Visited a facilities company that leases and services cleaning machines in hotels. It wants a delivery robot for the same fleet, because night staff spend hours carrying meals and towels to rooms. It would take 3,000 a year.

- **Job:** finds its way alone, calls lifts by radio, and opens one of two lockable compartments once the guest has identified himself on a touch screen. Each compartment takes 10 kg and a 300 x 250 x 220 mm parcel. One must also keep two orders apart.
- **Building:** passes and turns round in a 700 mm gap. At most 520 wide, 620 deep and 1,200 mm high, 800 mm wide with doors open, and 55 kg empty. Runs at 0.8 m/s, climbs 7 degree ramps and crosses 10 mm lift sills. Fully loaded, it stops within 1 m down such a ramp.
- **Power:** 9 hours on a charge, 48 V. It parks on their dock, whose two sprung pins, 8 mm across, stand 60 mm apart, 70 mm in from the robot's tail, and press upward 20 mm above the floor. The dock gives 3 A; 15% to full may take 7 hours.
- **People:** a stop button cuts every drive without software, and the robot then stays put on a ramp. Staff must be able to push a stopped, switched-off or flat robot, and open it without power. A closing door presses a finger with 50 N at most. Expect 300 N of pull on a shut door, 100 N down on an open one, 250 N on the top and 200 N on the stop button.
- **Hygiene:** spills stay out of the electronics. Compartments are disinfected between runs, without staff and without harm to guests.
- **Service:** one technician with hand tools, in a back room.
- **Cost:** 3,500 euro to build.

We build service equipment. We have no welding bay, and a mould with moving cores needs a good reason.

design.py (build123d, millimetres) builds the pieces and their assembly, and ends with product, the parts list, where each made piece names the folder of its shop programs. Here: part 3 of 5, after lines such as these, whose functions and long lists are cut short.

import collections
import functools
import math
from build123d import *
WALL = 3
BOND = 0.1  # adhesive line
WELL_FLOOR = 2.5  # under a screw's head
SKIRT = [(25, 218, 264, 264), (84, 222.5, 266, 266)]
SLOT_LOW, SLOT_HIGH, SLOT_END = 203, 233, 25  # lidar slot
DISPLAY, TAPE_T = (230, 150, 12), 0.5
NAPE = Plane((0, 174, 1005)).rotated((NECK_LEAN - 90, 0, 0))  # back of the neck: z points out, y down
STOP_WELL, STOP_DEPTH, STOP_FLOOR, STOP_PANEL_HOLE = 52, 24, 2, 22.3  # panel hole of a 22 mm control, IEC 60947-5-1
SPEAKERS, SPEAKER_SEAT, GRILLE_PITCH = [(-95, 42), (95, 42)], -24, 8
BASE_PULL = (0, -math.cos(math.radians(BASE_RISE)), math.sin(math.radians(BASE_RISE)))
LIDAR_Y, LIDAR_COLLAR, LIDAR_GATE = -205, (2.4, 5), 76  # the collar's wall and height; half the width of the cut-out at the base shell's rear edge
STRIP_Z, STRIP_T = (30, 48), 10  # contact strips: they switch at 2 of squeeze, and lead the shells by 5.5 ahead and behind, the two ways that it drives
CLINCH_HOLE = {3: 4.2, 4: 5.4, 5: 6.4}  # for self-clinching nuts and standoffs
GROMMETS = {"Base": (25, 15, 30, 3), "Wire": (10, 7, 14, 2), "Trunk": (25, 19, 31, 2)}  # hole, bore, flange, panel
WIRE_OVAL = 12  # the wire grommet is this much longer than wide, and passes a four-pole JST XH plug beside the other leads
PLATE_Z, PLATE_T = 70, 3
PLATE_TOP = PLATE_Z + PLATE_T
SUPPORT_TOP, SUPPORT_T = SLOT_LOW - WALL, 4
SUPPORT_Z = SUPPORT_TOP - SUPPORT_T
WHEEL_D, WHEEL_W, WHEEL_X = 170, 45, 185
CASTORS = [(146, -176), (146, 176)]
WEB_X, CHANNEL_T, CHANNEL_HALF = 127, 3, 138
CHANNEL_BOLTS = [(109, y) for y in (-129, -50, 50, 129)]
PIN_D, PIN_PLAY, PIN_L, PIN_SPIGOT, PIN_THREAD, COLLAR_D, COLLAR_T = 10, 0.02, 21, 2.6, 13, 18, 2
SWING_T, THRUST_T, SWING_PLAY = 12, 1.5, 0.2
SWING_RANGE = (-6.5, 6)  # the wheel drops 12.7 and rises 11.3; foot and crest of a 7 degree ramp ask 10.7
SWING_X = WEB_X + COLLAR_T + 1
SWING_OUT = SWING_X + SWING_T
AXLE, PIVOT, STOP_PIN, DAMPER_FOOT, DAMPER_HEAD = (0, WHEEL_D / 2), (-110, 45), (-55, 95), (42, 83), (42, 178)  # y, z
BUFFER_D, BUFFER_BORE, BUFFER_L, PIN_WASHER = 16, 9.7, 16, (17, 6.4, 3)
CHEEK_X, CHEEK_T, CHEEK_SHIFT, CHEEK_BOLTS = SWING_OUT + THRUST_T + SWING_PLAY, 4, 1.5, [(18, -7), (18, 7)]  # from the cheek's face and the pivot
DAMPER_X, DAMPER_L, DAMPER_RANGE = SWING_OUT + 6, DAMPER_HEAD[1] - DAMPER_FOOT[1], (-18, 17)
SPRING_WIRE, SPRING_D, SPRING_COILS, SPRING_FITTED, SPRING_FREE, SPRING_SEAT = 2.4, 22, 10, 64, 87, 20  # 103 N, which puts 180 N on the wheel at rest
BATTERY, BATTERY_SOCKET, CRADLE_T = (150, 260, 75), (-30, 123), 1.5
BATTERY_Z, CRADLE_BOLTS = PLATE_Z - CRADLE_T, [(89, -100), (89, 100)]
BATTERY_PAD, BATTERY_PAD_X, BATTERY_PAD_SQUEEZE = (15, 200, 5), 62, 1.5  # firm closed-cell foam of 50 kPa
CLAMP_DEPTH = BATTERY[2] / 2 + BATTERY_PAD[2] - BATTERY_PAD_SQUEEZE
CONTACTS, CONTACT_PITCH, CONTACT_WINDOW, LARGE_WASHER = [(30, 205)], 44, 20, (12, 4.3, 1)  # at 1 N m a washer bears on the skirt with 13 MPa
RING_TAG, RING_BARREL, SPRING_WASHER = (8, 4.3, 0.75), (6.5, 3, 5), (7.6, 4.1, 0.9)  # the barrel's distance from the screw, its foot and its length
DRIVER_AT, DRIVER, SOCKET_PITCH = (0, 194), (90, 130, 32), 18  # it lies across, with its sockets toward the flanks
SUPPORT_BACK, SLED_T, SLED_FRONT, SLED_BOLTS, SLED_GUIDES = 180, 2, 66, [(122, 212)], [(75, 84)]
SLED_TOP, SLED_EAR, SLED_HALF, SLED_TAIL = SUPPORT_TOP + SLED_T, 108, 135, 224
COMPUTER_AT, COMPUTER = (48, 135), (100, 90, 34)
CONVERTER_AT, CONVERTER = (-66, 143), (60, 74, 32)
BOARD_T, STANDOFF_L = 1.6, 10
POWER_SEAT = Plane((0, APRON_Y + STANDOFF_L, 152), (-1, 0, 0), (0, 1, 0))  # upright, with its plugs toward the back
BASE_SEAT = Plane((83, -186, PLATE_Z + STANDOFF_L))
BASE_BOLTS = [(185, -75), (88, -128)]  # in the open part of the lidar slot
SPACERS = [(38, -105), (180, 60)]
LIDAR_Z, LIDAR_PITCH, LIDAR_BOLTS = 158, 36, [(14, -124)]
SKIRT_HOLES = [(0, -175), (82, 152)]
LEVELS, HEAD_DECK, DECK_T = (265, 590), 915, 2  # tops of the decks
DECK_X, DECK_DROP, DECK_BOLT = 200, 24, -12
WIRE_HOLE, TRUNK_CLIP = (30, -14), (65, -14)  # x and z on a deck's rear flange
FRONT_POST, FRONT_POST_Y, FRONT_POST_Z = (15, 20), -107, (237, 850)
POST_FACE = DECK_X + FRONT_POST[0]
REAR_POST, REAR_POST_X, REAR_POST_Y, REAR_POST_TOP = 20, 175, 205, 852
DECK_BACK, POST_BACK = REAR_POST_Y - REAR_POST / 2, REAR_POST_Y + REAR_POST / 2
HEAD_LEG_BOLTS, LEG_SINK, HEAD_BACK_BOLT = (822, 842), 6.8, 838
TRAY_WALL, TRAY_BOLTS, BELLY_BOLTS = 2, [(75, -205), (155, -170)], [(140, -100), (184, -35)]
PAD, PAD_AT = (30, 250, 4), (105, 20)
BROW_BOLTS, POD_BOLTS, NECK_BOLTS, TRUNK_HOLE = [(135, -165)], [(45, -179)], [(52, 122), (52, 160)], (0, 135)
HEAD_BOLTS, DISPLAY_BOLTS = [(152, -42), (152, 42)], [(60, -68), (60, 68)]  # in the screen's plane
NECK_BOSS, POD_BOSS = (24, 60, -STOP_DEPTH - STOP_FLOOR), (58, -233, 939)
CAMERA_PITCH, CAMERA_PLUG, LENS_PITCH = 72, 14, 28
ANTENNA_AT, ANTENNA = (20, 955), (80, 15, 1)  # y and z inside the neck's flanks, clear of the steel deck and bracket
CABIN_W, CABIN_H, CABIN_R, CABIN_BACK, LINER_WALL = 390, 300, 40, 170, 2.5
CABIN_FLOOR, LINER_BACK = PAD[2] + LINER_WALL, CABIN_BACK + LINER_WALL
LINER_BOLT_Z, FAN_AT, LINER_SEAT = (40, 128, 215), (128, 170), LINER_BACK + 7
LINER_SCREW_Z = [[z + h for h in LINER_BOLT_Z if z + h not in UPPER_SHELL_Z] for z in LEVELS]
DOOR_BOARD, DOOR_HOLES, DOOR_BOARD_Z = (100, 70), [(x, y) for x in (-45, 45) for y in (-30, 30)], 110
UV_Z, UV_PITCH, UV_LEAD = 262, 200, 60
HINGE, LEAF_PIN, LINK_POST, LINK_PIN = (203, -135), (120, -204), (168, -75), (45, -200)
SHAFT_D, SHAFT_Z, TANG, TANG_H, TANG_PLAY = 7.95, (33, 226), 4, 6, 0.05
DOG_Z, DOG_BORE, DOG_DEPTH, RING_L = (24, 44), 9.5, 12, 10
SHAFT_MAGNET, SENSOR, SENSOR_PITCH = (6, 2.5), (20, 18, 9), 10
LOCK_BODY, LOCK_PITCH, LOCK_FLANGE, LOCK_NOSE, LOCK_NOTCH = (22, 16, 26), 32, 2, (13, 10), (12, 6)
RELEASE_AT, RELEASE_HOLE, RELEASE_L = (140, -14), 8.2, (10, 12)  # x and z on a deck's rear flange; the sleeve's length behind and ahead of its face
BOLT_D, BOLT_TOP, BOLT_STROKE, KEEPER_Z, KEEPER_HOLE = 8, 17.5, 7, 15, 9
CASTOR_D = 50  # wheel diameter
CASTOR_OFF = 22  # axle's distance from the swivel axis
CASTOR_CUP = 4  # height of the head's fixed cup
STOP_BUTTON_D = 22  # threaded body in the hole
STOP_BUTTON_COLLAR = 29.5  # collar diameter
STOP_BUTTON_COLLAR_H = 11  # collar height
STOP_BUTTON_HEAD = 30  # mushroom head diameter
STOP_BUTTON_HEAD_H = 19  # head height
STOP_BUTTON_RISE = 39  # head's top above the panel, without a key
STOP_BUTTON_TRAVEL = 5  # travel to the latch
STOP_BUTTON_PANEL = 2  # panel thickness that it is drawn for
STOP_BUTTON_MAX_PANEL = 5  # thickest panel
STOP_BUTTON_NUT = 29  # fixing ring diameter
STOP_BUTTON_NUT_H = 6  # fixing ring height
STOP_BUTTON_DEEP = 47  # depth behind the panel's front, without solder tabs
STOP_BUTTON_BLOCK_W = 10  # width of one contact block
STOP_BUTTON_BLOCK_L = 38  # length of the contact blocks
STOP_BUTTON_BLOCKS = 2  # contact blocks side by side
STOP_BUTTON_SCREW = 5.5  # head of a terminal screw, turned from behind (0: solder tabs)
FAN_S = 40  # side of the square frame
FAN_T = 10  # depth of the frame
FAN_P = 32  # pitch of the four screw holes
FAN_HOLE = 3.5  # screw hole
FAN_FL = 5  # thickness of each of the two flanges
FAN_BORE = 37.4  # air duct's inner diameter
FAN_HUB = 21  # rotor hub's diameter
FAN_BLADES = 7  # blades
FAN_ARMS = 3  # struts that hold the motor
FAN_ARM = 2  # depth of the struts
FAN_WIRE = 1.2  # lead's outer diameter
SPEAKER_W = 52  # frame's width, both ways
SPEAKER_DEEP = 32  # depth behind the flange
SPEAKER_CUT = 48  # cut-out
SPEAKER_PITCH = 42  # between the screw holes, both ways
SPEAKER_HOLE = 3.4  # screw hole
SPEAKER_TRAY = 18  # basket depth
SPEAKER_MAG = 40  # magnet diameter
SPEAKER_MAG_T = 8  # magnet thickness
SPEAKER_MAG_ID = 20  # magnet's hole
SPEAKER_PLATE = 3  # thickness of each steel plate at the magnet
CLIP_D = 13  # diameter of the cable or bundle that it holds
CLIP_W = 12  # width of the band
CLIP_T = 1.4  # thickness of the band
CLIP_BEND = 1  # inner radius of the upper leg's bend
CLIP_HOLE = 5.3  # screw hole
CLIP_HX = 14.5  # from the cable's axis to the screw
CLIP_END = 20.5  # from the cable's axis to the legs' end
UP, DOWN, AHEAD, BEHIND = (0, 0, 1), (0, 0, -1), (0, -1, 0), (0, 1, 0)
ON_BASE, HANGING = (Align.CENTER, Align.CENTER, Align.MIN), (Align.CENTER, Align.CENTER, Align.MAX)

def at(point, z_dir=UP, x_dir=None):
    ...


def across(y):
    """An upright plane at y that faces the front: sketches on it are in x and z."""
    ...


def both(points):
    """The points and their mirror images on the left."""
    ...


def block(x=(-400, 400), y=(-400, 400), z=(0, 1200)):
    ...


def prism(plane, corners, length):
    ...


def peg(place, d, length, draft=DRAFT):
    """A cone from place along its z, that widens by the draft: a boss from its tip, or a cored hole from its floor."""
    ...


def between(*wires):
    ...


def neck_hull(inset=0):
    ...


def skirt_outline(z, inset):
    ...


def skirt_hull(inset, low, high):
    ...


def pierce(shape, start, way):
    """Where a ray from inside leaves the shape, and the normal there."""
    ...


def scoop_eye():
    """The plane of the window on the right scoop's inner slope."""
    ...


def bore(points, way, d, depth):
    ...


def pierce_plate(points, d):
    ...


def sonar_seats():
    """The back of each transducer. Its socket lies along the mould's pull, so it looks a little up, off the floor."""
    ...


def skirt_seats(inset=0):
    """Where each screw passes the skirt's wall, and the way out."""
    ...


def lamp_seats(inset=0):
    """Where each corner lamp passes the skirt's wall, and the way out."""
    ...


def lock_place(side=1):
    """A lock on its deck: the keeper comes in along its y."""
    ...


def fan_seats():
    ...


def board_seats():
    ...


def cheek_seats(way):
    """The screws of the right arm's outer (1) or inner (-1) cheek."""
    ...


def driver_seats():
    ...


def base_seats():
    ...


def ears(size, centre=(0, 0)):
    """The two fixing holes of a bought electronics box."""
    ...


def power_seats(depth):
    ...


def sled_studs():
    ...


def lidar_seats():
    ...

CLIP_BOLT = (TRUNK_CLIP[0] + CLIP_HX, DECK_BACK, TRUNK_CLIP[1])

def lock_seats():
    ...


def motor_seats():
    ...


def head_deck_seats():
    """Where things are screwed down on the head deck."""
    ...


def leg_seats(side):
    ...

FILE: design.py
def make_stop_button_body():
    with BuildPart() as body:
        Cylinder(STOP_BUTTON_COLLAR / 2, STOP_BUTTON_COLLAR_H, align=(Align.CENTER, Align.CENTER, Align.MIN))
        fillet(body.edges().group_by(Axis.Z)[-1], 1.2)
        Cylinder(STOP_BUTTON_D / 2, STOP_BUTTON_MAX_PANEL + STOP_BUTTON_NUT_H + 2, rotation=(180, 0, 0), align=(Align.CENTER, Align.CENTER, Align.MIN))
        with Locations((0, 0, STOP_BUTTON_COLLAR_H)):
            Cylinder(0.41 * STOP_BUTTON_D + 0.15, 2 * STOP_BUTTON_TRAVEL + 2, mode=Mode.SUBTRACT)  # the head's stem slides here
    return body.part


def make_stop_button_head():
    with BuildPart() as head:
        with Locations((0, 0, STOP_BUTTON_RISE - STOP_BUTTON_HEAD_H / 2)):
            Cylinder(STOP_BUTTON_HEAD / 2, STOP_BUTTON_HEAD_H)
        fillet(head.edges().group_by(Axis.Z)[-1], 0.5 * STOP_BUTTON_HEAD_H)
        fillet(head.edges().group_by(Axis.Z)[0], 1.5)
        with Locations((0, 0, STOP_BUTTON_COLLAR_H - 0.8)):
            Cylinder(0.41 * STOP_BUTTON_D, STOP_BUTTON_RISE - STOP_BUTTON_COLLAR_H - 2, align=(Align.CENTER, Align.CENTER, Align.MIN))
        with BuildSketch(Plane.XY.offset(STOP_BUTTON_RISE)):  # arrows that show the way to turn
            for a in (0, 120, 240):
                SlotArc(CenterArc((0, 0), 0.19 * STOP_BUTTON_HEAD, a, 60), 0.035 * STOP_BUTTON_HEAD)
                with Locations(Location((0.19 * STOP_BUTTON_HEAD * math.cos(math.radians(a)), 0.19 * STOP_BUTTON_HEAD * math.sin(math.radians(a)), 0), (0, 0, a + 30))):
                    RegularPolygon(0.07 * STOP_BUTTON_HEAD, 3)
        extrude(amount=-0.7, mode=Mode.SUBTRACT)
    return head.part


def make_stop_button_nut():
    with BuildPart() as nut:
        with Locations((0, 0, -STOP_BUTTON_PANEL - STOP_BUTTON_NUT_H / 2)):
            Cylinder(STOP_BUTTON_NUT / 2, STOP_BUTTON_NUT_H)
            with PolarLocations(STOP_BUTTON_NUT / 2, 12):
                Cylinder(0.05 * STOP_BUTTON_NUT, STOP_BUTTON_NUT_H, mode=Mode.SUBTRACT)
            Cylinder(STOP_BUTTON_D / 2, STOP_BUTTON_NUT_H, mode=Mode.SUBTRACT)
    return nut.part


def make_stop_button_contacts():
    top = -STOP_BUTTON_MAX_PANEL - STOP_BUTTON_NUT_H - 2
    with BuildPart() as contacts:
        with Locations((0, 0, top - 3)):
            Box(STOP_BUTTON_COLLAR, STOP_BUTTON_COLLAR, 6)  # coupling on the body's end
        fillet(contacts.edges().filter_by(Axis.Z), 2)
        with Locations((0, 0, (top - 6 - STOP_BUTTON_DEEP) / 2)):
            with GridLocations(STOP_BUTTON_BLOCK_W, 0, STOP_BUTTON_BLOCKS, 1):
                Box(STOP_BUTTON_BLOCK_W - 0.3, STOP_BUTTON_BLOCK_L, STOP_BUTTON_DEEP + top - 6)
        with GridLocations(STOP_BUTTON_BLOCK_W, STOP_BUTTON_BLOCK_L, STOP_BUTTON_BLOCKS, 2):
            with Locations((0, 0, 8 - STOP_BUTTON_DEEP)):
                Box(4.5, 12, 4.5, mode=Mode.SUBTRACT)  # the wire goes in at the block's end
        with GridLocations(STOP_BUTTON_BLOCK_W, STOP_BUTTON_BLOCK_L - 10, STOP_BUTTON_BLOCKS, 2):
            with Locations((0, 0, -STOP_BUTTON_DEEP)):
                Cylinder(STOP_BUTTON_SCREW / 2 + 0.5, 6, mode=Mode.SUBTRACT)
            with Locations((0, 0, 2.2 - STOP_BUTTON_DEEP)):
                Cylinder(STOP_BUTTON_SCREW / 2, 2.4)  # terminal screw, sunk
            with Locations((0, 0, 1 - STOP_BUTTON_DEEP)):
                Box(STOP_BUTTON_SCREW, 1, 1.6, mode=Mode.SUBTRACT)
    return contacts.part


def make_fan_frame():
    with BuildPart() as frame:
        with BuildSketch(Plane.XY, Plane.XY.offset(FAN_T - FAN_FL)):
            RectangleRounded(FAN_S, FAN_S, (FAN_S - FAN_P) * 0.42)
        extrude(amount=FAN_FL)
        with Locations((0, 0, FAN_T / 2)):
            Cylinder(FAN_S / 2 - 0.2, FAN_T)
            Cylinder(FAN_BORE / 2, FAN_T, mode=Mode.SUBTRACT)
        with Locations((0, 0, FAN_ARM / 2)):
            Cylinder(FAN_HUB / 2, FAN_ARM)  # motor's base, with the circuit board inside
        reach = (FAN_BORE + 1 - FAN_HUB) / 2 + 1
        for k in range(FAN_ARMS):
            with Locations(Location((0, 0, 0), (0, 0, 360 / FAN_ARMS * k - 90)) * Location((FAN_HUB / 2 - 1 + reach / 2, 0, FAN_ARM / 2))):
                Box(reach, 2 * FAN_WIRE + 1.4, FAN_ARM)
        with Locations(*[(x, y, FAN_T / 2) for x in (-FAN_P / 2, FAN_P / 2) for y in (-FAN_P / 2, FAN_P / 2)]):
            Cylinder(FAN_HOLE / 2, FAN_T, mode=Mode.SUBTRACT)
        with Locations((0, -FAN_HUB / 2 + 1 - FAN_S / 2, FAN_WIRE / 2)):
            Box(2 * FAN_WIRE + 0.1, FAN_S, FAN_WIRE + 0.1, mode=Mode.SUBTRACT)  # the leads' channel, out through the flange
    return frame.part


def make_fan_rotor():
    low, high = FAN_ARM + 0.4, FAN_T - 0.5
    tall, tip = high - low - 0.8, FAN_BORE / 2 - 0.012 * FAN_S - 0.1
    with BuildPart() as blade:
        for r, lean in ((FAN_HUB / 2 - 0.6, 48), (tip + 2, 28)):
            c, s = math.cos(math.radians(lean)), math.sin(math.radians(lean))
            half = tall / s / 2 * 0.94
            with BuildSketch(Plane((r, 0, (low + high) / 2), (0, c, s), (1, 0, 0))):
                with BuildLine():
                    ThreePointArc((-half, 0), (0, half * 0.14 + 0.5 + FAN_S / 150), (half, 0))
                    ThreePointArc((half, 0), (0, half * 0.14), (-half, 0))
                make_face()
        loft()
        with Locations((0, 0, (low + high) / 2)):
            Cylinder(tip, high - low, mode=Mode.INTERSECT)
    with BuildPart() as rotor:
        with Locations((0, 0, (low + high) / 2)):
            Cylinder(FAN_HUB / 2, high - low)
        fillet(rotor.edges().group_by(Axis.Z)[-1], FAN_HUB * 0.04)
        for k in range(FAN_BLADES):
            add(blade.part.rotate(Axis.Z, 360 / FAN_BLADES * k))
    return rotor.part

def make_speaker_frame():
    a, b = SPEAKER_CUT / 2 - 1.5, min(SPEAKER_MAG / 2 + 3, SPEAKER_CUT / 2 - 2)
    with BuildPart() as frame:
        with BuildSketch(Plane.XZ):  # 0.8 mm sheet, pressed to a bowl
            with BuildLine():
                Polyline((0, -SPEAKER_TRAY), (b, -SPEAKER_TRAY), (a + 0.9, 0), (a + 0.9, 0.8), (a, 0.8), (b - 0.9, -SPEAKER_TRAY + 0.8), (0, -SPEAKER_TRAY + 0.8), close=True)
            make_face()
        revolve(axis=Axis.Z)
        with PolarLocations((a + b) / 2, 4):
            with Locations((0, 0, -SPEAKER_TRAY * 0.48)):
                Box(12, SPEAKER_CUT * 0.42, SPEAKER_TRAY * 0.5, mode=Mode.SUBTRACT)  # windows behind the cone
        with BuildSketch():
            with BuildSketch(mode=Mode.PRIVATE) as rounds:
                Circle(SPEAKER_W / 2)
                with GridLocations(SPEAKER_PITCH, SPEAKER_PITCH, 2, 2):
                    Circle(SPEAKER_HOLE)
            make_hull(rounds.sketch.edges())
            Circle(a, mode=Mode.SUBTRACT)
            with GridLocations(SPEAKER_PITCH, SPEAKER_PITCH, 2, 2):
                Circle(SPEAKER_HOLE / 2, mode=Mode.SUBTRACT)
        extrude(amount=0.8)
        with Locations((0, 0, -SPEAKER_TRAY), (0, 0, -SPEAKER_TRAY - SPEAKER_PLATE - SPEAKER_MAG_T)):
            Cylinder(SPEAKER_MAG / 2 - 1, SPEAKER_PLATE, align=(Align.CENTER, Align.CENTER, Align.MAX))
        with Locations((0, 0, -SPEAKER_TRAY)):
            Cylinder(SPEAKER_MAG_ID / 2 - 2, SPEAKER_DEEP - SPEAKER_TRAY, align=(Align.CENTER, Align.CENTER, Align.MAX))  # the pole
    return frame.part


def make_speaker_magnet():
    with BuildPart() as magnet:
        with Locations((0, 0, -SPEAKER_TRAY - SPEAKER_PLATE)):
            Cylinder(SPEAKER_MAG / 2, SPEAKER_MAG_T, align=(Align.CENTER, Align.CENTER, Align.MAX))
            Cylinder(SPEAKER_MAG_ID / 2, SPEAKER_MAG_T, align=(Align.CENTER, Align.CENTER, Align.MAX), mode=Mode.SUBTRACT)
        chamfer(magnet.edges().filter_by(GeomType.CIRCLE), 0.5)
    return magnet.part


def make_speaker_cone():
    a, c, low, roll = SPEAKER_CUT / 2 - 1.5, SPEAKER_MAG_ID / 2 - 1.4, -SPEAKER_TRAY + 2.5, 0.08 * SPEAKER_W
    with BuildPart() as cone:
        with BuildSketch(Plane.XZ):  # edge, half-round roll, cone and dust cap: one curve drawn twice, 0.4 mm apart
            with BuildLine():
                for z in (0.8, 1.2):
                    Line((a + 1.5, z), (a - 0.5, z))
                    ThreePointArc((a - 0.5, z), (a - 0.5 - roll / 2, z + 0.35 * roll), (a - 0.5 - roll, z))
                    Line((a - 0.5 - roll, z), (c, low + z))
                    ThreePointArc((c, low + z), (c / 2, low + z + 0.26 * c), (0, low + z + 0.35 * c))
                Line((a + 1.5, 0.8), (a + 1.5, 1.2))
                Line((0, low + 0.35 * c + 0.8), (0, low + 0.35 * c + 1.2))
            make_face()
        revolve(axis=Axis.Z)
        with BuildSketch(Plane.XY.offset(0.8)):  # the card ring that holds the edge down
            Circle(SPEAKER_W / 2 - 0.5)
            Circle(a + 0.5, mode=Mode.SUBTRACT)
            with GridLocations(SPEAKER_PITCH, SPEAKER_PITCH, 2, 2):
                Circle(SPEAKER_HOLE, mode=Mode.SUBTRACT)
        extrude(amount=1.2)
    return cone.part


def make_speaker_terminals():
    inner = SPEAKER_MAG / 2 - 0.9
    long = min(SPEAKER_CUT / 2 - 0.8, SPEAKER_MAG / 2 + 8) - inner  # so that the tags pass the cut-out
    with BuildPart() as terminals:
        with Locations((0, -inner, -SPEAKER_TRAY)):
            Box(10, 2.8, 1, align=(Align.CENTER, Align.MAX, Align.MAX))  # fibre board under the bowl's floor
        with Locations((-3, -inner, -SPEAKER_TRAY - 1), (3, -inner, -SPEAKER_TRAY - 1)):
            Box(2.4, long, 0.5, align=(Align.CENTER, Align.MAX, Align.MAX))
    return terminals.part


def make_clip_band():
    r, b = CLIP_D / 2 + CLIP_T / 2, CLIP_BEND + CLIP_T / 2  # to the middle of the band: the loop, the upper leg's bend
    zl, zu = r + CLIP_T / 2, 1.5 * CLIP_T + 0.2
    fall = math.asin((zl - zu - b) / (r + b))
    xb = (r + b) * math.cos(fall)
    deg = math.degrees(fall)
    with BuildPart() as band:
        with BuildLine(Plane.XZ) as path:
            Line((CLIP_END, CLIP_T / 2), (0, CLIP_T / 2))
            CenterArc((0, zl), r, -90, -270 - deg)
            CenterArc((xb, zu + b), b, 180 - deg, 90 + deg)
            Line((xb, zu), (CLIP_END, zu))
        with BuildSketch(Plane(origin=(CLIP_END, 0, CLIP_T / 2), x_dir=(0, 1, 0), z_dir=(-1, 0, 0))):
            Rectangle(CLIP_W, CLIP_T)
        sweep(path=path.line)
        with Locations((CLIP_HX, 0)):
            Cylinder(CLIP_HOLE / 2, 10, mode=Mode.SUBTRACT)
        fillet(band.edges().filter_by(Axis.Z).group_by(Axis.X)[-1], 0.4 * CLIP_W)  # the legs' rounded ends
    return band.part


def sleeve(outer, inner, length):
    with BuildPart() as tube:
        Cylinder(outer / 2, length, align=ON_BASE)
        if inner:
            Hole(inner / 2)
    return tube.part


def turned(corners):
    """A body of revolution about z from (radius, z) corners."""
    with BuildPart() as body:
        with BuildSketch(Plane.XZ):
            with BuildLine():
                Polyline(*corners, close=True)
            make_face()
        revolve(axis=Axis.Z)
    return body.part


# The hub motor's z runs outward from the middle of the tyre.
RIM_D, AXLE_SHOULDER = 134, SWING_OUT - WHEEL_X
AXLE_END = AXLE_SHOULDER - SWING_T - 17


def make_hub_motor_stator():
    """Axle, wound stack, and beside it the ring of the brake, whose springs press on the rotor's outer wall."""
    with BuildPart() as stator:
        add(turned([(3.6, AXLE_END), (5.4, AXLE_END), (6, AXLE_END + 0.6), (6, AXLE_SHOULDER), (10, AXLE_SHOULDER), (10, -3), (38, -3), (38, -16), (57, -16),
                    (57, 3), (38, 3), (38, 5), (57, 5), (57, 17.8), (34, 17.8), (34, 3), (10, 3), (10, 19), (0, 19), (0, -20), (3.6, -20)]))
        with Locations((0, 7, AXLE_END), (0, -7, AXLE_END)):
            Box(14, 4, AXLE_SHOULDER - AXLE_END, align=ON_BASE, mode=Mode.SUBTRACT)
    return stator.part


def make_hub_motor_rotor():
    r, w = RIM_D / 2, WHEEL_W / 2
    return turned([(10.05, -w), (r, -w), (r, w), (0, w), (0, 19.1), (10.05, 19.1), (10.05, 7), (21, 7), (21, 18), (58, 18), (58, -18), (21, -18), (21, -7), (10.05, -7)])


def make_tyre():
    with BuildPart() as tyre:
        Cylinder(WHEEL_D / 2, WHEEL_W)
        fillet(tyre.edges().filter_by(GeomType.CIRCLE), 10)
        Hole(RIM_D / 2)
    return tyre.part


# The damper stands on z from its lower eye; its pins run along x.
DAMPER_MOUTH = SPRING_SEAT + DAMPER_RANGE[1]
DAMPER_PISTON = DAMPER_MOUTH + 3 - DAMPER_RANGE[0]


def make_damper_rod():
    with BuildPart() as rod:
        Cylinder(7.5, 11.8, rotation=(0, 90, 0))
        add(turned([(0, 5), (4.5, 5), (4.5, SPRING_SEAT - 2), (11, SPRING_SEAT - 2), (11, SPRING_SEAT), (2.5, SPRING_SEAT),
                    (2.5, DAMPER_PISTON), (5.95, DAMPER_PISTON), (5.95, DAMPER_PISTON + 4), (0, DAMPER_PISTON + 4)]))
        bore([(-10, 0, 0)], (1, 0, 0), 8.05, 20)
    return rod.part


def make_damper_body():
    seat, roof = SPRING_SEAT + SPRING_FITTED, DAMPER_PISTON + 4 + DAMPER_RANGE[1]
    with BuildPart() as body:
        add(turned([(2.55, DAMPER_MOUTH), (7.5, DAMPER_MOUTH), (7.5, seat), (11, seat), (11, seat + 2), (4.5, seat + 2), (4.5, DAMPER_L - 5), (0, DAMPER_L - 5),
                    (0, roof), (6, roof), (6, DAMPER_MOUTH + 3), (2.55, DAMPER_MOUTH + 3)]))
        add(peg(at((WEB_X + 0.1 - DAMPER_X, 0, DAMPER_L), (1, 0, 0)), 15, 29.8, 0))
        bore([(-30, 0, DAMPER_L)], (1, 0, 0), 8.05, 60)
    return body.part


def make_suspension_spring():
    return sleeve(SPRING_D, SPRING_D - 2 * SPRING_WIRE, SPRING_FITTED)


def make_battery():
    with BuildPart() as pack:
        Box(*BATTERY)
        fillet(pack.edges().filter_by(Axis.Y), 4)
        with Locations((*BATTERY_SOCKET, BATTERY[2] / 2)):
            Box(22, 10, 6, align=ON_BASE)  # keyed power socket
    return pack.part


def electronics_box(size, fins=0):
    """A case with two fixing ears, and a row of keyed sockets in front and behind."""
    w, d, h = size
    with BuildPart() as box:
        with BuildSketch():
            RectangleRounded(w, d, 4)
        extrude(amount=h)
        with BuildSketch():
            RectangleRounded(w + 28, 20, 4)
        extrude(amount=2)
        pierce_plate(ears(size), 4.5)
        with Locations((0, 0, h / 2)):
            with GridLocations(SOCKET_PITCH, d, w // 20, 2):
                Box(12, 8, 8, mode=Mode.SUBTRACT)
        if fins:
            with Locations((0, 0, h)):
                with GridLocations(8, 0, fins, 1):
                    Box(5, d, 12, mode=Mode.SUBTRACT)
    return box.part


def make_lidar():
    with BuildPart() as lidar:
        add(turned([(0, 0), (31, 0), (31, 47), (29, 49), (23, 49), (22, 71), (20, 73), (0, 73)]))
        bore([(x, y - LIDAR_Y, 0) for x, y in lidar_seats()], UP, 3, 6)
    return lidar.part


def make_display():
    """A flat 10.1 inch module. z = 0 is its back, which has four tapped holes."""
    with BuildPart() as display:
        Box(*DISPLAY, align=ON_BASE)
        bore(on_level(both(DISPLAY_BOLTS), 0), UP, 3, 5)
    return display.part


def make_stereo_camera():
    with BuildPart() as camera:
        with BuildSketch():
            RectangleRounded(84, 13, 3)
        extrude(amount=10)
        with GridLocations(LENS_PITCH, 0, 3, 1):
            Cylinder(4, 12, align=ON_BASE)
        bore(both([(CAMERA_PITCH / 2, 0, 0)]), UP, 3, 6)
        with BuildSketch():
            with Locations((CAMERA_PLUG, 0)):
                SlotOverall(8.4, 2.6)  # USB-C socket
        extrude(amount=6.2, mode=Mode.SUBTRACT)
    return camera.part


def make_scoop_sensor():
    with BuildPart() as sensor:
        with BuildSketch():
            SlotOverall(32, 11)
        extrude(amount=2)
    return sensor.part


def make_contact_strip():
    low, high = STRIP_Z
    with BuildPart() as strip:
        add(between(*[skirt_outline(z, -out) for z, out in ((low, 4), (low + 4, STRIP_T), (high - 4, STRIP_T), (high, 4))]))
        add(skirt_hull(-BOND, low - 1, high + 1), mode=Mode.SUBTRACT)
        add(block(y=(-20, 400)), mode=Mode.SUBTRACT)
    return strip.part


SENSOR_END = POST_FACE - HINGE[0]
SENSOR_INSERTS = [(SENSOR_END, k * SENSOR_PITCH / 2, SENSOR[2] / 2) for k in (1, -1)]


def make_angle_sensor():
    """Origin at its chip, on the shaft's axis. Its end is screwed to the bracket that carries the shaft."""
    with BuildPart() as sensor:
        with Locations((SENSOR_END - SENSOR[0] / 2, 0)):
            Box(*SENSOR, align=ON_BASE)
        bore(SENSOR_INSERTS, (-1, 0, 0), 3, 6)
    return sensor.part


BOLT_FOOT = BOLT_STROKE + 2 - LOCK_BODY[2]


def make_lock_body():
    """It hangs in the deck by its flange. A spring throws the keyed bolt, and the coil or the release cable draws it."""
    with BuildPart() as body:
        with BuildSketch():
            RectangleRounded(*LOCK_BODY[:2], 2)
        extrude(amount=-LOCK_BODY[2])
        with BuildSketch():
            SlotOverall(LOCK_PITCH + 9, LOCK_BODY[1])
        extrude(amount=LOCK_FLANGE)
        Cylinder(LOCK_NOSE[0] / 2, LOCK_NOSE[1], align=ON_BASE)
        chamfer(body.faces().sort_by(Axis.Z)[-1].edges(), 1)
        bore([(0, 0, BOLT_FOOT)], UP, BOLT_D + 0.1, 40)
        bore([(0, 0, BOLT_FOOT - BOLT_STROKE)], UP, BOLT_D + 2.1, BOLT_STROKE + 2)
        pierce_plate(both([(LOCK_PITCH / 2, 0)]), 3.4)
    return body.part


def make_lock_bolt():
    """The keeper of a closing leaf rides over its bevel, which begins 1.9 under that of a leaf that has sunk by its end play."""
    with BuildPart() as bolt:
        add(turned([(0, BOLT_FOOT), (BOLT_D / 2 + 1, BOLT_FOOT), (BOLT_D / 2 + 1, BOLT_FOOT + 2), (BOLT_D / 2, BOLT_FOOT + 2), (BOLT_D / 2, BOLT_TOP), (0, BOLT_TOP)]))
        split(bisect_by=Plane((0, BOLT_D / 2 - 0.5, BOLT_TOP)).rotated((42, 0, 0)), keep=Keep.BOTTOM)
    return bolt.part


def make_release_sleeve():
    """Panel bush of a lock's release cable. z = 0 is the panel's face."""
    out, inside = RELEASE_L
    with BuildPart() as body:
        with BuildSketch():
            RegularPolygon(6, 6, major_radius=False)
        extrude(amount=out)
        Cylinder(4, inside, align=HANGING)
        bore([(0, 0, out)], DOWN, 4.1, out + inside - 3)
    return body.part


def make_release_knob():
    out, inside = RELEASE_L
    return turned([(0, 3 - inside), (2, 3 - inside), (2, out), (4, out), (4, out + 8), (9, out + 11), (9, out + 14), (8, out + 15), (0, out + 15)])


def make_uv_lamp():
    with BuildPart() as lamp:
        Box(UV_PITCH + 16, 16, 2, align=ON_BASE)
        Box(UV_PITCH - 16, 16, 9, align=ON_BASE)
        pierce_plate(both([(UV_PITCH / 2, 0)]), 3.2)
    return lamp.part


def make_rocker_switch():
    with BuildPart() as switch:
        Box(21, 15, 2, align=ON_BASE)
        Box(19, 12.7, 11, align=HANGING)
        with GridLocations(7, 0, 2, 1):
            Box(0.8, 4.8, 17.1, align=HANGING)
        add(prism(across(5), [(-8, 2), (8, 2), (8, 5), (-8, 3)], 10))
    return switch.part


def make_charging_socket():
    return turned([(0, -13), (3.25, -13), (3.25, -8), (4, -8), (4, 0), (5, 0), (5, 2), (2.8, 2), (2.8, -9), (1, -9), (1, 1), (0, 1)])


def make_ring_terminal():
    """Its barrel is bent up square to the ring."""
    (wide, hole, t), (reach, foot, long) = RING_TAG, RING_BARREL
    with BuildPart() as terminal:
        Cylinder(wide / 2, t, align=ON_BASE)
        add(prism(across(1), [(0, 0), (reach + 1.7, 0), (reach + 1.7, foot + 1), (reach + 1.7 - t, foot + 1), (reach + 1.7 - t, t), (0, t)], 2))
        add(Pos(reach, 0, foot) * sleeve(3.3, 3.3 - 2 * t, long))
        pierce_plate([(0, 0)], hole)
    return terminal.part


def make_corner_lamp():
    return turned([(0, -4), (4, -4), (4, 0), (2.5, 0), (2.5, 3), (0, 3)])


def make_sky_camera():
    return turned([(0, -12), (9, -12), (9, 0), (17, 0), (16.5, 1), (0, 1)])


def make_antenna():
    with BuildPart() as antenna:
        Box(*ANTENNA, align=ON_BASE)
    return antenna.part


def antenna_seat(side):
    """On the inner face of the neck's flank: z points inward, and x is level."""
    spot, normal = pierce(neck_hull(WALL), (0, *ANTENNA_AT), (side, 0, 0))
    return at(spot - normal * BOND, -normal, normal.cross(Vector(UP)))


def grommet(kind):
    hole, inner, outer, t = GROMMETS[kind]
    return turned([(d / 2, z) for d, z in ((inner, 2), (outer, 2), (outer, 0), (hole, 0), (hole, -t), (outer, -t), (outer, -t - 2), (inner, -t - 2))])


def make_wire_grommet():
    hole, inner, outer, t = GROMMETS["Wire"]
    with BuildPart() as oval:
        for wide, top, deep, mode in ((outer, 2, 2, Mode.ADD), (hole, 0, t, Mode.ADD), (outer, -t, 2, Mode.ADD), (inner, 2, t + 4, Mode.SUBTRACT)):
            with BuildSketch(Plane.XY.offset(top)):
                SlotCenterToCenter(WIRE_OVAL, wide)
            extrude(amount=-deep, mode=mode)
    return oval.part


def make_tolerance_ring():
    return sleeve(DOG_BORE + 0.05, SHAFT_D - 0.05, RING_L)


def make_spring_pin():
    with BuildPart() as pin:
        add(turned([(0.9, 0), (1.2, 0), (1.5, -0.6), (1.5, -15.4), (1.2, -16), (0.9, -16)]))
        add(block((-0.18, 0.18), (-2, 0), (-16, 0)), mode=Mode.SUBTRACT)
    return pin.part


def clinch_nut(d):
    (body, height), shank_r = {3: (6.3, 1.5), 4: (7.9, 2), 5: (8.7, 2)}[d], CLINCH_HOLE[d] / 2
    return turned([(d / 2, -0.9), (shank_r, -0.9), (shank_r, 0), (body / 2, 0), (body / 2, height), (d / 2, height)])


def bush(bore_d, outer, length, flange_d):
    return turned([(bore_d / 2, 1 - length), (outer / 2 - 0.3, 1 - length), (outer / 2, 1.5 - length), (outer / 2, 0), (flange_d / 2, 0), (flange_d / 2, 1), (bore_d / 2, 1)])


# ---- Fasteners
PITCHES = {3: 0.5, 4: 0.7, 5: 0.8, 6: 1, 8: 1.25, 10: 1.5, 12: 1.75, 22: 1.5}


def with_socket(body, top, across_flats, depth):
    with BuildPart() as screw:
        add(body)
        with BuildSketch(Plane.XY.offset(top)):
            RegularPolygon(across_flats / 2, 6, major_radius=False)
        extrude(amount=-depth, mode=Mode.SUBTRACT)
    return screw.part


def shank(d, length):
    return [(0, -length), (0.38 * d, -length), (d / 2, 0.12 * d - length)]


def button_screw(d, length):
    r, h = {3: 5.7, 4: 7.6, 5: 9.5, 6: 10.5}[d] / 2, 0.55 * d
    return with_socket(turned([*shank(d, length), (d / 2, 0), (r, 0), (r, 0.15 * h), (0.9 * r, 0.4 * h), (0.42 * r, h), (0, h)]), h, 0.6 * d, 0.6 * h)


def cap_screw(d, length):
    return with_socket(turned([*shank(d, length), (d / 2, 0), (0.85 * d, 0), (0.85 * d, d), (0, d)]), d, 0.8 * d, d / 2)


def sunk_screw(d, length):
    return with_socket(turned([*shank(d, length), (d / 2, -0.62 * d), (1.12 * d, 0), (0, 0)]), 0, 0.6 * d, 0.4 * d)


def set_screw(d, length):
    return with_socket(turned([*shank(d, length), (d / 2, 0), (0, 0)]), 0, d / 2, 0.4 * d)


def tapping_screw(d, length):
    r, h = 0.95 * d, 0.83 * d
    return with_socket(turned([(0, -length), (0.1 * d, -length), (d / 2, 0.8 * d - length), (d / 2, 0), (r, 0), (r, 0.58 * h), (0.65 * r, h), (0, h)]), h, 0.6 * d, h / 2)


SHOULDER_SCREWS = {5: (4, 8, 2, 9, 4), 8: (6, 11, 2.6, 13, 5.5)}  # thread, its length, neck, head and head height


def shoulder_screw(d, length):
    m, long, neck, head, high = SHOULDER_SCREWS[d]
    corners = [*shank(m, long), (m / 2, -neck), (0.38 * m, -neck), (0.38 * m, 0), (d / 2 - 0.015, 0), (d / 2 - 0.015, length), (head / 2, length), (head / 2, length + high), (0, length + high)]
    return with_socket(turned(corners), length + high, d / 2, high / 2)


def nut(d, across_flats, height, overall=0):
    with BuildPart() as body:
        with BuildSketch():
            RegularPolygon(across_flats / 2, 6, major_radius=False)
        extrude(amount=height)
        if overall:
            Cylinder(0.45 * across_flats, overall, align=ON_BASE)
        Hole(d / 2)
    return body.part


# ---- Where each copy stands, what it moves with, and the order in which it is fitted
PLACES, BODIES = collections.defaultdict(list), collections.defaultdict(list)
JOINS, JOINTS, LOOPS, STOPS, SPRINGS, DRIVES, WHEELS, PRESS_WORK = [], [], [], [], [], [], [], []
SIDES, STOREYS = {1: "right", -1: "left"}, ("lower", "upper")
HERE, TURNED = Location(), Rot(0, 0, 180)


def put(name, *places, body="frame"):
    """Notes copies of a piece, and gives their names."""
    names = [f"{name}-{len(PLACES[name]) + k + 1}" for k in range(len(places))]
    PLACES[name] += places
    BODIES[body] += names
    return names


def copies(name, piece):
    return [place * piece for place in PLACES[name]]


def joined(names, hosts, how):
    JOINS.extend([name, hosts[0], how] for name in names)
    return names


def joint(name, on, point, axis, **more):
    """A hinge, unless another type is given. It is named after the body that it moves."""
    JOINTS.append({"name": name, "type": "hinge", "on": on, "moves": name, "at": list(point), "axis": list(axis), **more})


def step(names, way=UP, travel=60):
    return {"put": names, "from": list(way), "travel": travel}


def screws(name, points, way, body="frame"):
    """Screws whose heads bear at the points and face that way.

    Machine screws have a dry nylon locking patch, since liquid thread locker cracks ABS and ASA. One whose head bears straight on a moulding is driven to 0.4 N m.
    """
    return step(put(name, *[at(p, way) for p in points], body=body), way, float(name.split("x")[-1]) + 4)


def aside(name, steps, way, travel):
    return [{"group": name, "steps": steps}, step(["@" + name], way, travel)]


def on_level(points, z):
    return [(x, y, z) for x, y in points]


def with_nuts(sheet, *rows):
    """The sheet as it leaves the press. A row names a clinch fastener, its points, and the way that the face under them looks."""
    name = sheet[0].lower() + " with nuts"
    PRESS_WORK.append({"group": name, "steps": [
        step(sheet), *[step(joined(put("Clinch " + kind, *[at(p, way) for p in points]), sheet, "press"), way if "nut" in kind else -Vector(way), 12) for kind, points, way in rows]]})
    return ["@" + name]


def drive_module(side):
    """The channel and the inner cheek are screwed to the bottom plate; arm, damper and motor then slide on over their two pins as one."""
    out, inward, facing = (side, 0, 0), (-side, 0, 0), HERE if side > 0 else TURNED
    swing, wheel, tube, rod = (f"{SIDES[side]} {name}" for name in ("swing arm", "wheel", "damper", "damper rod"))

    def pin(x, spot, way=out):
        return at((side * x, *spot), way, BEHIND)

    def pinned(copy, spot, back):
        return [step([copy], out, 20), step(put("Pin washer", pin(back, spot, inward)), inward, 40), screws("Button screw M6x12", [pin(back - PIN_WASHER[2], spot).position], inward)]
    foot = Pos(side * DAMPER_X, *DAMPER_FOOT) * facing
    arm = put("Swing arm", Plane.YZ.offset(side * (SWING_X + SWING_T / 2)).location, body=swing)
    stator, rotor, tyre = put("Hub motor stator", pin(WHEEL_X, AXLE), body=swing), *[put(name, pin(WHEEL_X, AXLE), body=wheel) for name in ("Hub motor rotor", "Tyre")]
    pins, stop = put("Suspension pin", pin(WEB_X, STOP_PIN), pin(WEB_X, PIVOT)), put("Stop buffer", pin(WEB_X + COLLAR_T, STOP_PIN))
    spring, behind = put("Suspension spring", foot * Pos(0, 0, SPRING_SEAT)), WEB_X - CHANNEL_T
    bolts, inner, outer = [[(side * x, y) for x, y in points] for points in (CHANNEL_BOLTS, cheek_seats(-1), cheek_seats(1))]
    channel = with_nuts(put("Drive channel", facing), ("nut M4", on_level(bolts + inner, PLATE_TOP + CHANNEL_T), UP), ("nut M4", on_level(bolts, SUPPORT_Z - CHANNEL_T), DOWN))
    joint(swing, "frame", pin(SWING_X + SWING_T / 2, PIVOT).position, (1, 0, 0), range=list(SWING_RANGE))
    joint(wheel, swing, pin(WHEEL_X, AXLE).position, (1, 0, 0))
    joint(tube, "frame", pin(DAMPER_X, DAMPER_HEAD).position, (1, 0, 0))
    joint(rod, tube, (foot * Pos(0, 0, 50)).position, UP, type="slide", range=list(DAMPER_RANGE))
    LOOPS.append({"between": [rod, swing], "at": list(foot.position), "axis": [1, 0, 0]})
    STOPS.extend({"joint": swing, "at": end, "between": arm + stop} for end in SWING_RANGE)
    SPRINGS.append({"copy": spring[0], "from": [rod, list((foot * Pos(0, 0, SPRING_SEAT)).position)], "to": [tube, list((foot * Pos(0, 0, SPRING_SEAT + SPRING_FITTED)).position)]})
    DRIVES.append({"joint": wheel, "by": stator + rotor, "rated": 5, "peak": 13, "speed": 540, "brake": True})
    WHEELS.append([wheel, *tyre])
    PRESS_WORK.append({"group": swing, "steps": [step(arm), step(joined(put("Swing arm bush", pin(SWING_X, PIVOT, inward), body=swing), arm, "press"), inward, 15)]})
    return [
        *aside(f"{SIDES[side]} channel", [step(channel), *pinned(pins[0], STOP_PIN, behind), step(joined(stop, pins, "press"), out, 30)], UP, 150),
        screws("Button screw M4x8", on_level(bolts, PLATE_Z), DOWN),
        *aside(f"{SIDES[side]} pivot", [step(put("Pivot cheek", at((side * WEB_X, PIVOT[0], 0), UP, inward))), *pinned(pins[1], PIVOT, WEB_X - CHEEK_T)], DOWN, 80),
        screws("Button screw M4x16", on_level(inner, PLATE_Z - CHEEK_T), DOWN),
        *aside(f"{SIDES[side]} wheel unit", [
            step(["@" + swing]),
            step(put("Damper rod", foot, body=rod) + put("Damper body", foot, body=tube) + spring, out, 50),
            step(put("Damper foot screw", pin(SWING_OUT, DAMPER_FOOT), body=swing), out, 50),
            step(stator + rotor + tyre, out, 80),
            step(put("Lock nut M12", pin(SWING_X, AXLE, inward), body=swing), inward, 50)], out, 130),
        step(put("Damper head screw", pin(WEB_X, DAMPER_HEAD)), out, 50),
        step(put("Lock nut M6", pin(behind, DAMPER_HEAD, inward)), inward, 40),
        step(put("Thrust washer", pin(SWING_OUT, PIVOT), body=swing), out, 20),
        step(put("Pivot cheek", at((side * CHEEK_X, PIVOT[0], 0), UP, out)), out, 90),
        screws("Button screw M4x16", on_level(outer, PLATE_Z - CHEEK_T), DOWN),
        step(put("Large washer", *map(at, on_level(outer, PLATE_TOP))), UP, 40),
        step(put("Lock nut M4", *map(at, on_level(outer, PLATE_TOP + LARGE_WASHER[2]))), UP, 40)]


def castors():
    units = []
    for x, y in both(CASTORS):
        name, place = f"{SIDES[math.copysign(1, x)]} {'front' if y < 0 else 'rear'} castor", at((x, y, PLATE_Z), UP, BEHIND)
        wheel = put("Castor wheel", place, body=name + " wheel")
        units += put("Castor head", place) + put("Castor fork", place, body=name) + wheel
        joint(name, "frame", (x, y, PLATE_Z - CASTOR_CUP), UP)
        joint(name + " wheel", name, (x, y + CASTOR_OFF, CASTOR_D / 2), (1, 0, 0))
        WHEELS.append([name + " wheel", *wheel])
    return [step(units, DOWN, 40), step(put("Lock nut M10", *map(at, on_level(both(CASTORS), PLATE_TOP))), UP, 30)]


def box_on(name, size, centre, z, screw):
    return [step(put(name, Pos(*centre, z))), screws(screw, on_level(ears(size, centre), z + 2), UP)]


def support_plate():
    plate = with_nuts(put("Support plate", Pos(0, 0, SUPPORT_Z)), ("nut M4", on_level(both(BASE_BOLTS + SLED_BOLTS), SUPPORT_Z), DOWN), ("stud", on_level(both(SLED_GUIDES), SUPPORT_Z), UP))
    return aside("support plate", [
        step(with_nuts(put("Lidar bracket", HERE), ("nut M4", on_level(both(LIDAR_BOLTS), SUPPORT_Z - DECK_T), DOWN))),
        step(put("Lidar", Pos(0, LIDAR_Y, LIDAR_Z))),
        screws("Button screw M3x6", on_level(lidar_seats(), LIDAR_Z - DECK_T), DOWN),
        step(plate),
        screws("Button screw M4x8", on_level(both(LIDAR_BOLTS), SUPPORT_TOP), UP),
        step(put("Deck spacer", *map(at, on_level(both(SPACERS), SUPPORT_TOP)))),
        screws("Button screw M5x12", on_level(both(SPACERS), SUPPORT_Z), DOWN)], UP, 80)


def electronics():
    """The sled's screws and every plug on it are reached from the back once it is in."""
    sled = with_nuts(put("Electronics sled", Pos(0, 0, SUPPORT_TOP)), ("stud", on_level(sled_studs(), SUPPORT_TOP), UP), ("standoff", power_seats(STANDOFF_L), BEHIND))
    return [*aside("electronics", [
        step(sled),
        step(put("Navigation computer", Pos(*COMPUTER_AT, SLED_TOP)) + put("Converter", Pos(*CONVERTER_AT, SLED_TOP))),
        step(put("Lock nut M4", *map(at, on_level(sled_studs(), SLED_TOP + 2))), UP, 40),
        step(put("Power board", POWER_SEAT.location), BEHIND),
        screws("Button screw M3x6", power_seats(-BOARD_T), BEHIND)], BEHIND, 220),
        screws("Button screw M4x10", on_level(both(SLED_BOLTS), SLED_TOP), UP)]


def battery():
    middle = Pos(0, 0, BATTERY_Z)
    clamp = put("Battery clamp", middle * Rot(0, 180, 0))
    pads = put("Battery pad", *[middle * Pos(side * BATTERY_PAD_X, 0, CLAMP_DEPTH - BATTERY_PAD[2]) for side in SIDES])
    padded = aside("battery clamp", [step(clamp), step(joined(pads, clamp, "glue"), DOWN)], UP, 60)
    return [*aside("battery", [step(put("Battery cradle", middle)), step(put("Battery", middle)), *padded], DOWN, 120),
            screws("Button screw M4x8", on_level(both(CRADLE_BOLTS), BATTERY_Z - CRADLE_T), DOWN)]


def corner_lamps():
    return [at(p - way * BOND, way) for p, way in lamp_seats(WALL)]


def skirt():
    low, shell = SKIRT[0][0], put("Skirt", HERE)
    fixings, ring = [(x, y + k * CONTACT_PITCH / 2) for x, y in both(CONTACTS) for k in (-1, 1)], low + RING_TAG[2]
    return [*aside("skirt", [
        step(shell),
        step(put("Charging contact", *[Pos(x, y, low) for x, y in both(CONTACTS)]), DOWN, 20),
        step(put("Large washer", *map(at, on_level(fixings, low + WALL)))),
        screws("Button screw M4x8", on_level(fixings, low + WALL + LARGE_WASHER[2]), UP),
        step(put("Ring terminal", *[at(p, UP, (1, 0, 0)) for p in on_level(both(CONTACTS), low)])),
        step(put("Spring washer", *map(at, on_level(both(CONTACTS), ring)))),
        screws("Button screw M4x6", on_level(both(CONTACTS), ring + SPRING_WASHER[2]), UP),
        step(joined(put("Contact strip", HERE), shell, "glue"), AHEAD, 280),
        step(joined(put("Contact strip", TURNED), shell, "glue"), BEHIND, 280)], DOWN, 110),
        *[screws("Button screw M4x8", [p], way) for p, way in skirt_seats()],
        *[{"put": joined(put("Corner lamp", lamp), shell, "glue"), "path": [list(Plane(lamp).z_dir * -4), [0, 0, 30]]} for lamp in corner_lamps()]]


def base_shell():
    shell, eye = put("Base shell", HERE), scoop_eye()
    windows = [at(*mirrored) for mirrored in zip(*(both([tuple(v)]) for v in (eye.origin, eye.z_dir, eye.x_dir)))]
    return [*aside("base shell", [
        step(shell),
        step(joined(put("Ultrasonic sensor", *sonar_seats()), shell, "glue"), BASE_PULL, 40),
        *[step(joined(put("Scoop sensor", window), shell, "glue"), Plane(window).z_dir) for window in windows]], AHEAD, 320),
        screws("Button screw M4x10", on_level(both(BASE_BOLTS), SLOT_LOW), UP)]


def base():
    return [
        step(with_nuts(put("Bottom plate", Pos(0, 0, PLATE_Z)), ("nut M4", on_level(both(CRADLE_BOLTS), PLATE_TOP), UP),
                       ("nut M4", on_level(driver_seats(), PLATE_Z), DOWN), ("standoff", on_level(base_seats(), PLATE_Z), UP))),
        step(put("Base grommet", *map(at, on_level(SKIRT_HOLES, PLATE_TOP))), UP, 20),
        *castors(),
        step(put("Wheel driver", at((*DRIVER_AT, PLATE_TOP), UP, BEHIND))),
        screws("Button screw M4x8", on_level(driver_seats(), PLATE_TOP + 2), UP),
        step(put("Base board", BASE_SEAT.location)),
        screws("Button screw M3x6", on_level(base_seats(), BASE_SEAT.origin.Z + BOARD_T), UP),
        *drive_module(1), *drive_module(-1),
        *support_plate(),
        screws("Sunk screw M4x10", on_level(both(CHANNEL_BOLTS), SUPPORT_TOP), UP),
        step(put("Rear post", *[Pos(x, y) for x, y in both([(REAR_POST_X, REAR_POST_Y)])]), UP, 220),
        screws("Button screw M6x16", both([(REAR_POST_X, REAR_POST_Y, PLATE_Z)]), DOWN),
        *battery(), *skirt(), *base_shell()]


def door_name(level, side):
    return f"{STOREYS[level]} {SIDES[side]} door"


def deck_bolts(z, flanks=True):
    """Where a deck's clinch nuts sit, the way out from them, how far off the screw's head bears, and the screw."""
    rear = [(both([(REAR_POST_X, DECK_BACK - DECK_T, z)]), BEHIND, DECK_T + REAR_POST, "Button screw M5x25")]
    return rear + [([(side * (DECK_X - DECK_T), FRONT_POST_Y, z)], (side, 0, 0), DECK_T + FRONT_POST[0], "Button screw M5x20") for side in SIDES if flanks]


def post_nuts(bolts):
    return [("nut M5", points, -Vector(way)) for points, way, *_ in bolts]


def bolt(bolts):
    return [screws(screw, [Vector(p) + Vector(way) * grip for p in points], way) for points, way, grip, screw in bolts]


def deck(level):
    z = LEVELS[level]
    sheet, clip_bolt = put("Deck", Pos(0, 0, z)), Vector(CLIP_BOLT) + (0, 0, z)
    nuts = [("nut M4", on_level(both(TRAY_BOLTS if level else TRAY_BOLTS + BELLY_BOLTS), z), UP), ("nut M3", on_level(lock_seats(), z - DECK_T), DOWN), *post_nuts(deck_bolts(z + DECK_BOLT))]
    fittings = [step(joined(put("Liner pad", *[Pos(x, y, z) for x, y in both([PAD_AT])]), sheet, "glue"), UP, 20),
                step(put("Wire grommet", *[at(p, BEHIND, (1, 0, 0)) for p in both([(WIRE_HOLE[0], DECK_BACK, z + WIRE_HOLE[1])])]), BEHIND, 20)]
    for side in SIDES:  # with the lower rear shell off, a knob draws its lock's bolt without power, and stays out
        name, place = door_name(level, side) + " release", at((side * RELEASE_AT[0], DECK_BACK, z + RELEASE_AT[1]), BEHIND, (1, 0, 0))
        pair = put("Release sleeve", place) + put("Release knob", place, body=name)
        joint(name, "frame", place.position, BEHIND, type="slide", range=[0, BOLT_STROKE], holds_by=pair)
        fittings += [step(pair, BEHIND, 30), step(put("Thin nut M8", at(place.position - (0, DECK_T), AHEAD, (1, 0, 0))), AHEAD, 30)]
    if level:
        nuts.append(("nut M5", [clip_bolt - (0, DECK_T)], AHEAD))
        fittings += [step(put("Trunk clip", at(clip_bolt - (CLIP_HX, 0), BEHIND, (1, 0, 0))), BEHIND, 20), screws("Button screw M5x8", [clip_bolt + (0, 2 * CLIP_T + 0.2)], BEHIND)]
    return [step(with_nuts(sheet, *nuts)), *fittings]


def door_motors(level):
    """The two motors under a deck, and their cover."""
    z, motors = LEVELS[level], []
    for side in SIDES:
        place = at((side * HINGE[0], HINGE[1], z - DECK_T), UP, (side, 0, 0))
        pair = put("Door gearbox", place) + put("Door motor shaft", place, body=door_name(level, side))
        DRIVES.append({"joint": door_name(level, side), "by": pair, "rated": 1.5, "peak": 2, "speed": 36, "brake": False})
        motors += pair + put("Door motor", place) + put("Door motor tags", place)
    return [
        step(motors, DOWN, 30),
        screws("Button screw M3x6", on_level(both(motor_seats()), z), UP),
        step(put("Waist strip", Pos(0, 0, z)), AHEAD, 140),
        {"put": put("Button screw M4x8", *[at(p, DOWN) for p in on_level(both(TRAY_BOLTS), z - DECK_T - WELL_FLOOR)]), "path": [[0, 0, -45], [0, -150, 0]]}]

def neck():
    out, inward, seat = NAPE.z_dir, -NAPE.z_dir, NAPE.offset(-STOP_DEPTH).location
    cones, half = [NAPE.location * Pos(u, v, SPEAKER_SEAT - 0.8) for u, v in SPEAKERS], SPEAKER_PITCH / 2
    joint("stop button", "frame", (seat * Pos(0, 0, STOP_BUTTON_RISE)).position, inward, type="slide", range=[0, STOP_BUTTON_TRAVEL])
    return [*aside("neck", [
        step(shell := put("Neck", HERE)),
        *[step(joined(put("Antenna", antenna_seat(side)), shell, "glue"), (-side, 0, 0), 30) for side in SIDES],
        step([copy for part in ("frame", "magnet", "cone", "terminals") for copy in put("Speaker " + part, *cones)], inward, 30),
        screws("Tapping screw 2.9x9.5", [(cone * Pos(i, j)).position for cone in cones for i in (-half, half) for j in (-half, half)], inward),
        step(with_nuts(put("Neck cleat", HERE), ("nut M4", on_level(both(NECK_BOLTS), HEAD_DECK + DECK_T), UP)), inward, 60),
        screws("Tapping screw 4.2x13", [NAPE.from_local_coords(p) + inward * DECK_T for p in both([NECK_BOSS])], inward),
        step(put("Stop button body", seat) + put("Stop button head", seat, body="stop button"), out),
        step(put("Stop button nut", seat * Pos(0, 0, STOP_BUTTON_PANEL - STOP_FLOOR - DECK_T)), inward, 30),
        step(put("Stop button contacts", seat), inward, 30)], UP, 80),
        screws("Button screw M4x6", on_level(both(NECK_BOLTS), HEAD_DECK - DECK_T), DOWN)]


def tower():
    posts = both([(DECK_X + FRONT_POST[0] / 2, FRONT_POST_Y)])
    apron = deck_bolts(HEAD_BACK_BOLT, False)
    top = with_nuts(put("Head deck", HERE), ("nut M4", on_level(head_deck_seats(), HEAD_DECK - DECK_T), DOWN), ("nut M4", on_level(both(BROW_BOLTS), HEAD_DECK), UP), *post_nuts(apron))
    return [
        *aside("lower deck", [*deck(0), *door_motors(0), step(put("Belly cover", HERE), DOWN),
                              screws("Button screw M4x8", on_level(both(BELLY_BOLTS), LEVELS[0] - DECK_T - WELL_FLOOR), DOWN)], UP, 660),
        screws("Button screw M5x12", on_level(both(SPACERS), LEVELS[0]), UP),
        step(put("Front post", *[at((x, y, 0), UP, (x, 0, 0)) for x, y in posts])),
        *bolt(deck_bolts(LEVELS[0] + DECK_BOLT)),
        *aside("middle deck", deck(1), UP, 330),
        *bolt(deck_bolts(LEVELS[1] + DECK_BOLT)),
        step(top, UP, 80),
        *bolt(apron),
        *[screws("Sunk screw M3x10", leg_seats(side), (-side, 0, 0)) for side in SIDES],
        step(put("Trunk grommet", Pos(*TRUNK_HOLE, HEAD_DECK)), UP, 20),
        *neck()]


def liner(level):
    z, fans = LEVELS[level], []
    for side in SIDES:
        name, place = f"{STOREYS[level]} {SIDES[side]} fan", at((side * FAN_AT[0], LINER_SEAT + FAN_T, z + FAN_AT[1]), AHEAD, (1, 0, 0))
        fans += put("Fan frame", place) + put("Fan rotor", place, body=name)
        joint(name, "frame", place.position, BEHIND)
    return [*aside(f"{STOREYS[level]} cabin", [
        step(put("Liner", Pos(0, 0, z))),
        step(fans + put("Door board", at((0, LINER_SEAT, z + DOOR_BOARD_Z), BEHIND, (-1, 0, 0))), BEHIND, 40),
        screws("Tapping screw 2.9x16", [(x, y + FAN_T, z + h) for x, y, h in fan_seats()], BEHIND),
        screws("Tapping screw 2.9x9.5", [(x, y + BOARD_T, z + h) for x, y, h in board_seats()], BEHIND),
        step(put("UV lamp", at((0, CABIN_BACK, z + UV_Z), AHEAD, (1, 0, 0))), AHEAD, 450),
        screws("Tapping screw 2.9x9.5", both([(UV_PITCH / 2, CABIN_BACK - 2, z + UV_Z)]), AHEAD)], AHEAD, 500),
        screws("Button screw M4x35", both([(REAR_POST_X, CABIN_BACK, height) for height in LINER_SCREW_Z[level]]), AHEAD)]


def lock(level, side):
    """A bolt in the deck, that stands in the leaf's keeper. A pull of 300 N at the meeting edge puts 440 N on it and 190 N on the arm, and needs nothing of the link.
    That bends the bolt with 60 MPa, and bears on the keeper with 16."""
    z, name = LEVELS[level], door_name(level, side) + " bolt"
    place = Pos(0, 0, z) * lock_place(side)
    pair = put("Lock body", place) + put("Lock bolt", place, body=name)
    joint(name, "frame", place.position, DOWN, type="slide", range=[0, BOLT_STROKE])
    DRIVES.append({"joint": name, "by": pair, "rated": 3, "peak": 5, "speed": 100})
    return [step(pair, UP, 40), step(put("Button screw M3x6", *[at((x, y, z + LOCK_FLANGE)) for x, y in lock_seats() if x * side > 0]), UP, 40),
            step(joined(put("Lock cover", Pos(0, 0, CABIN_FLOOR) * place), pair[:1], "press"), UP, 20)]
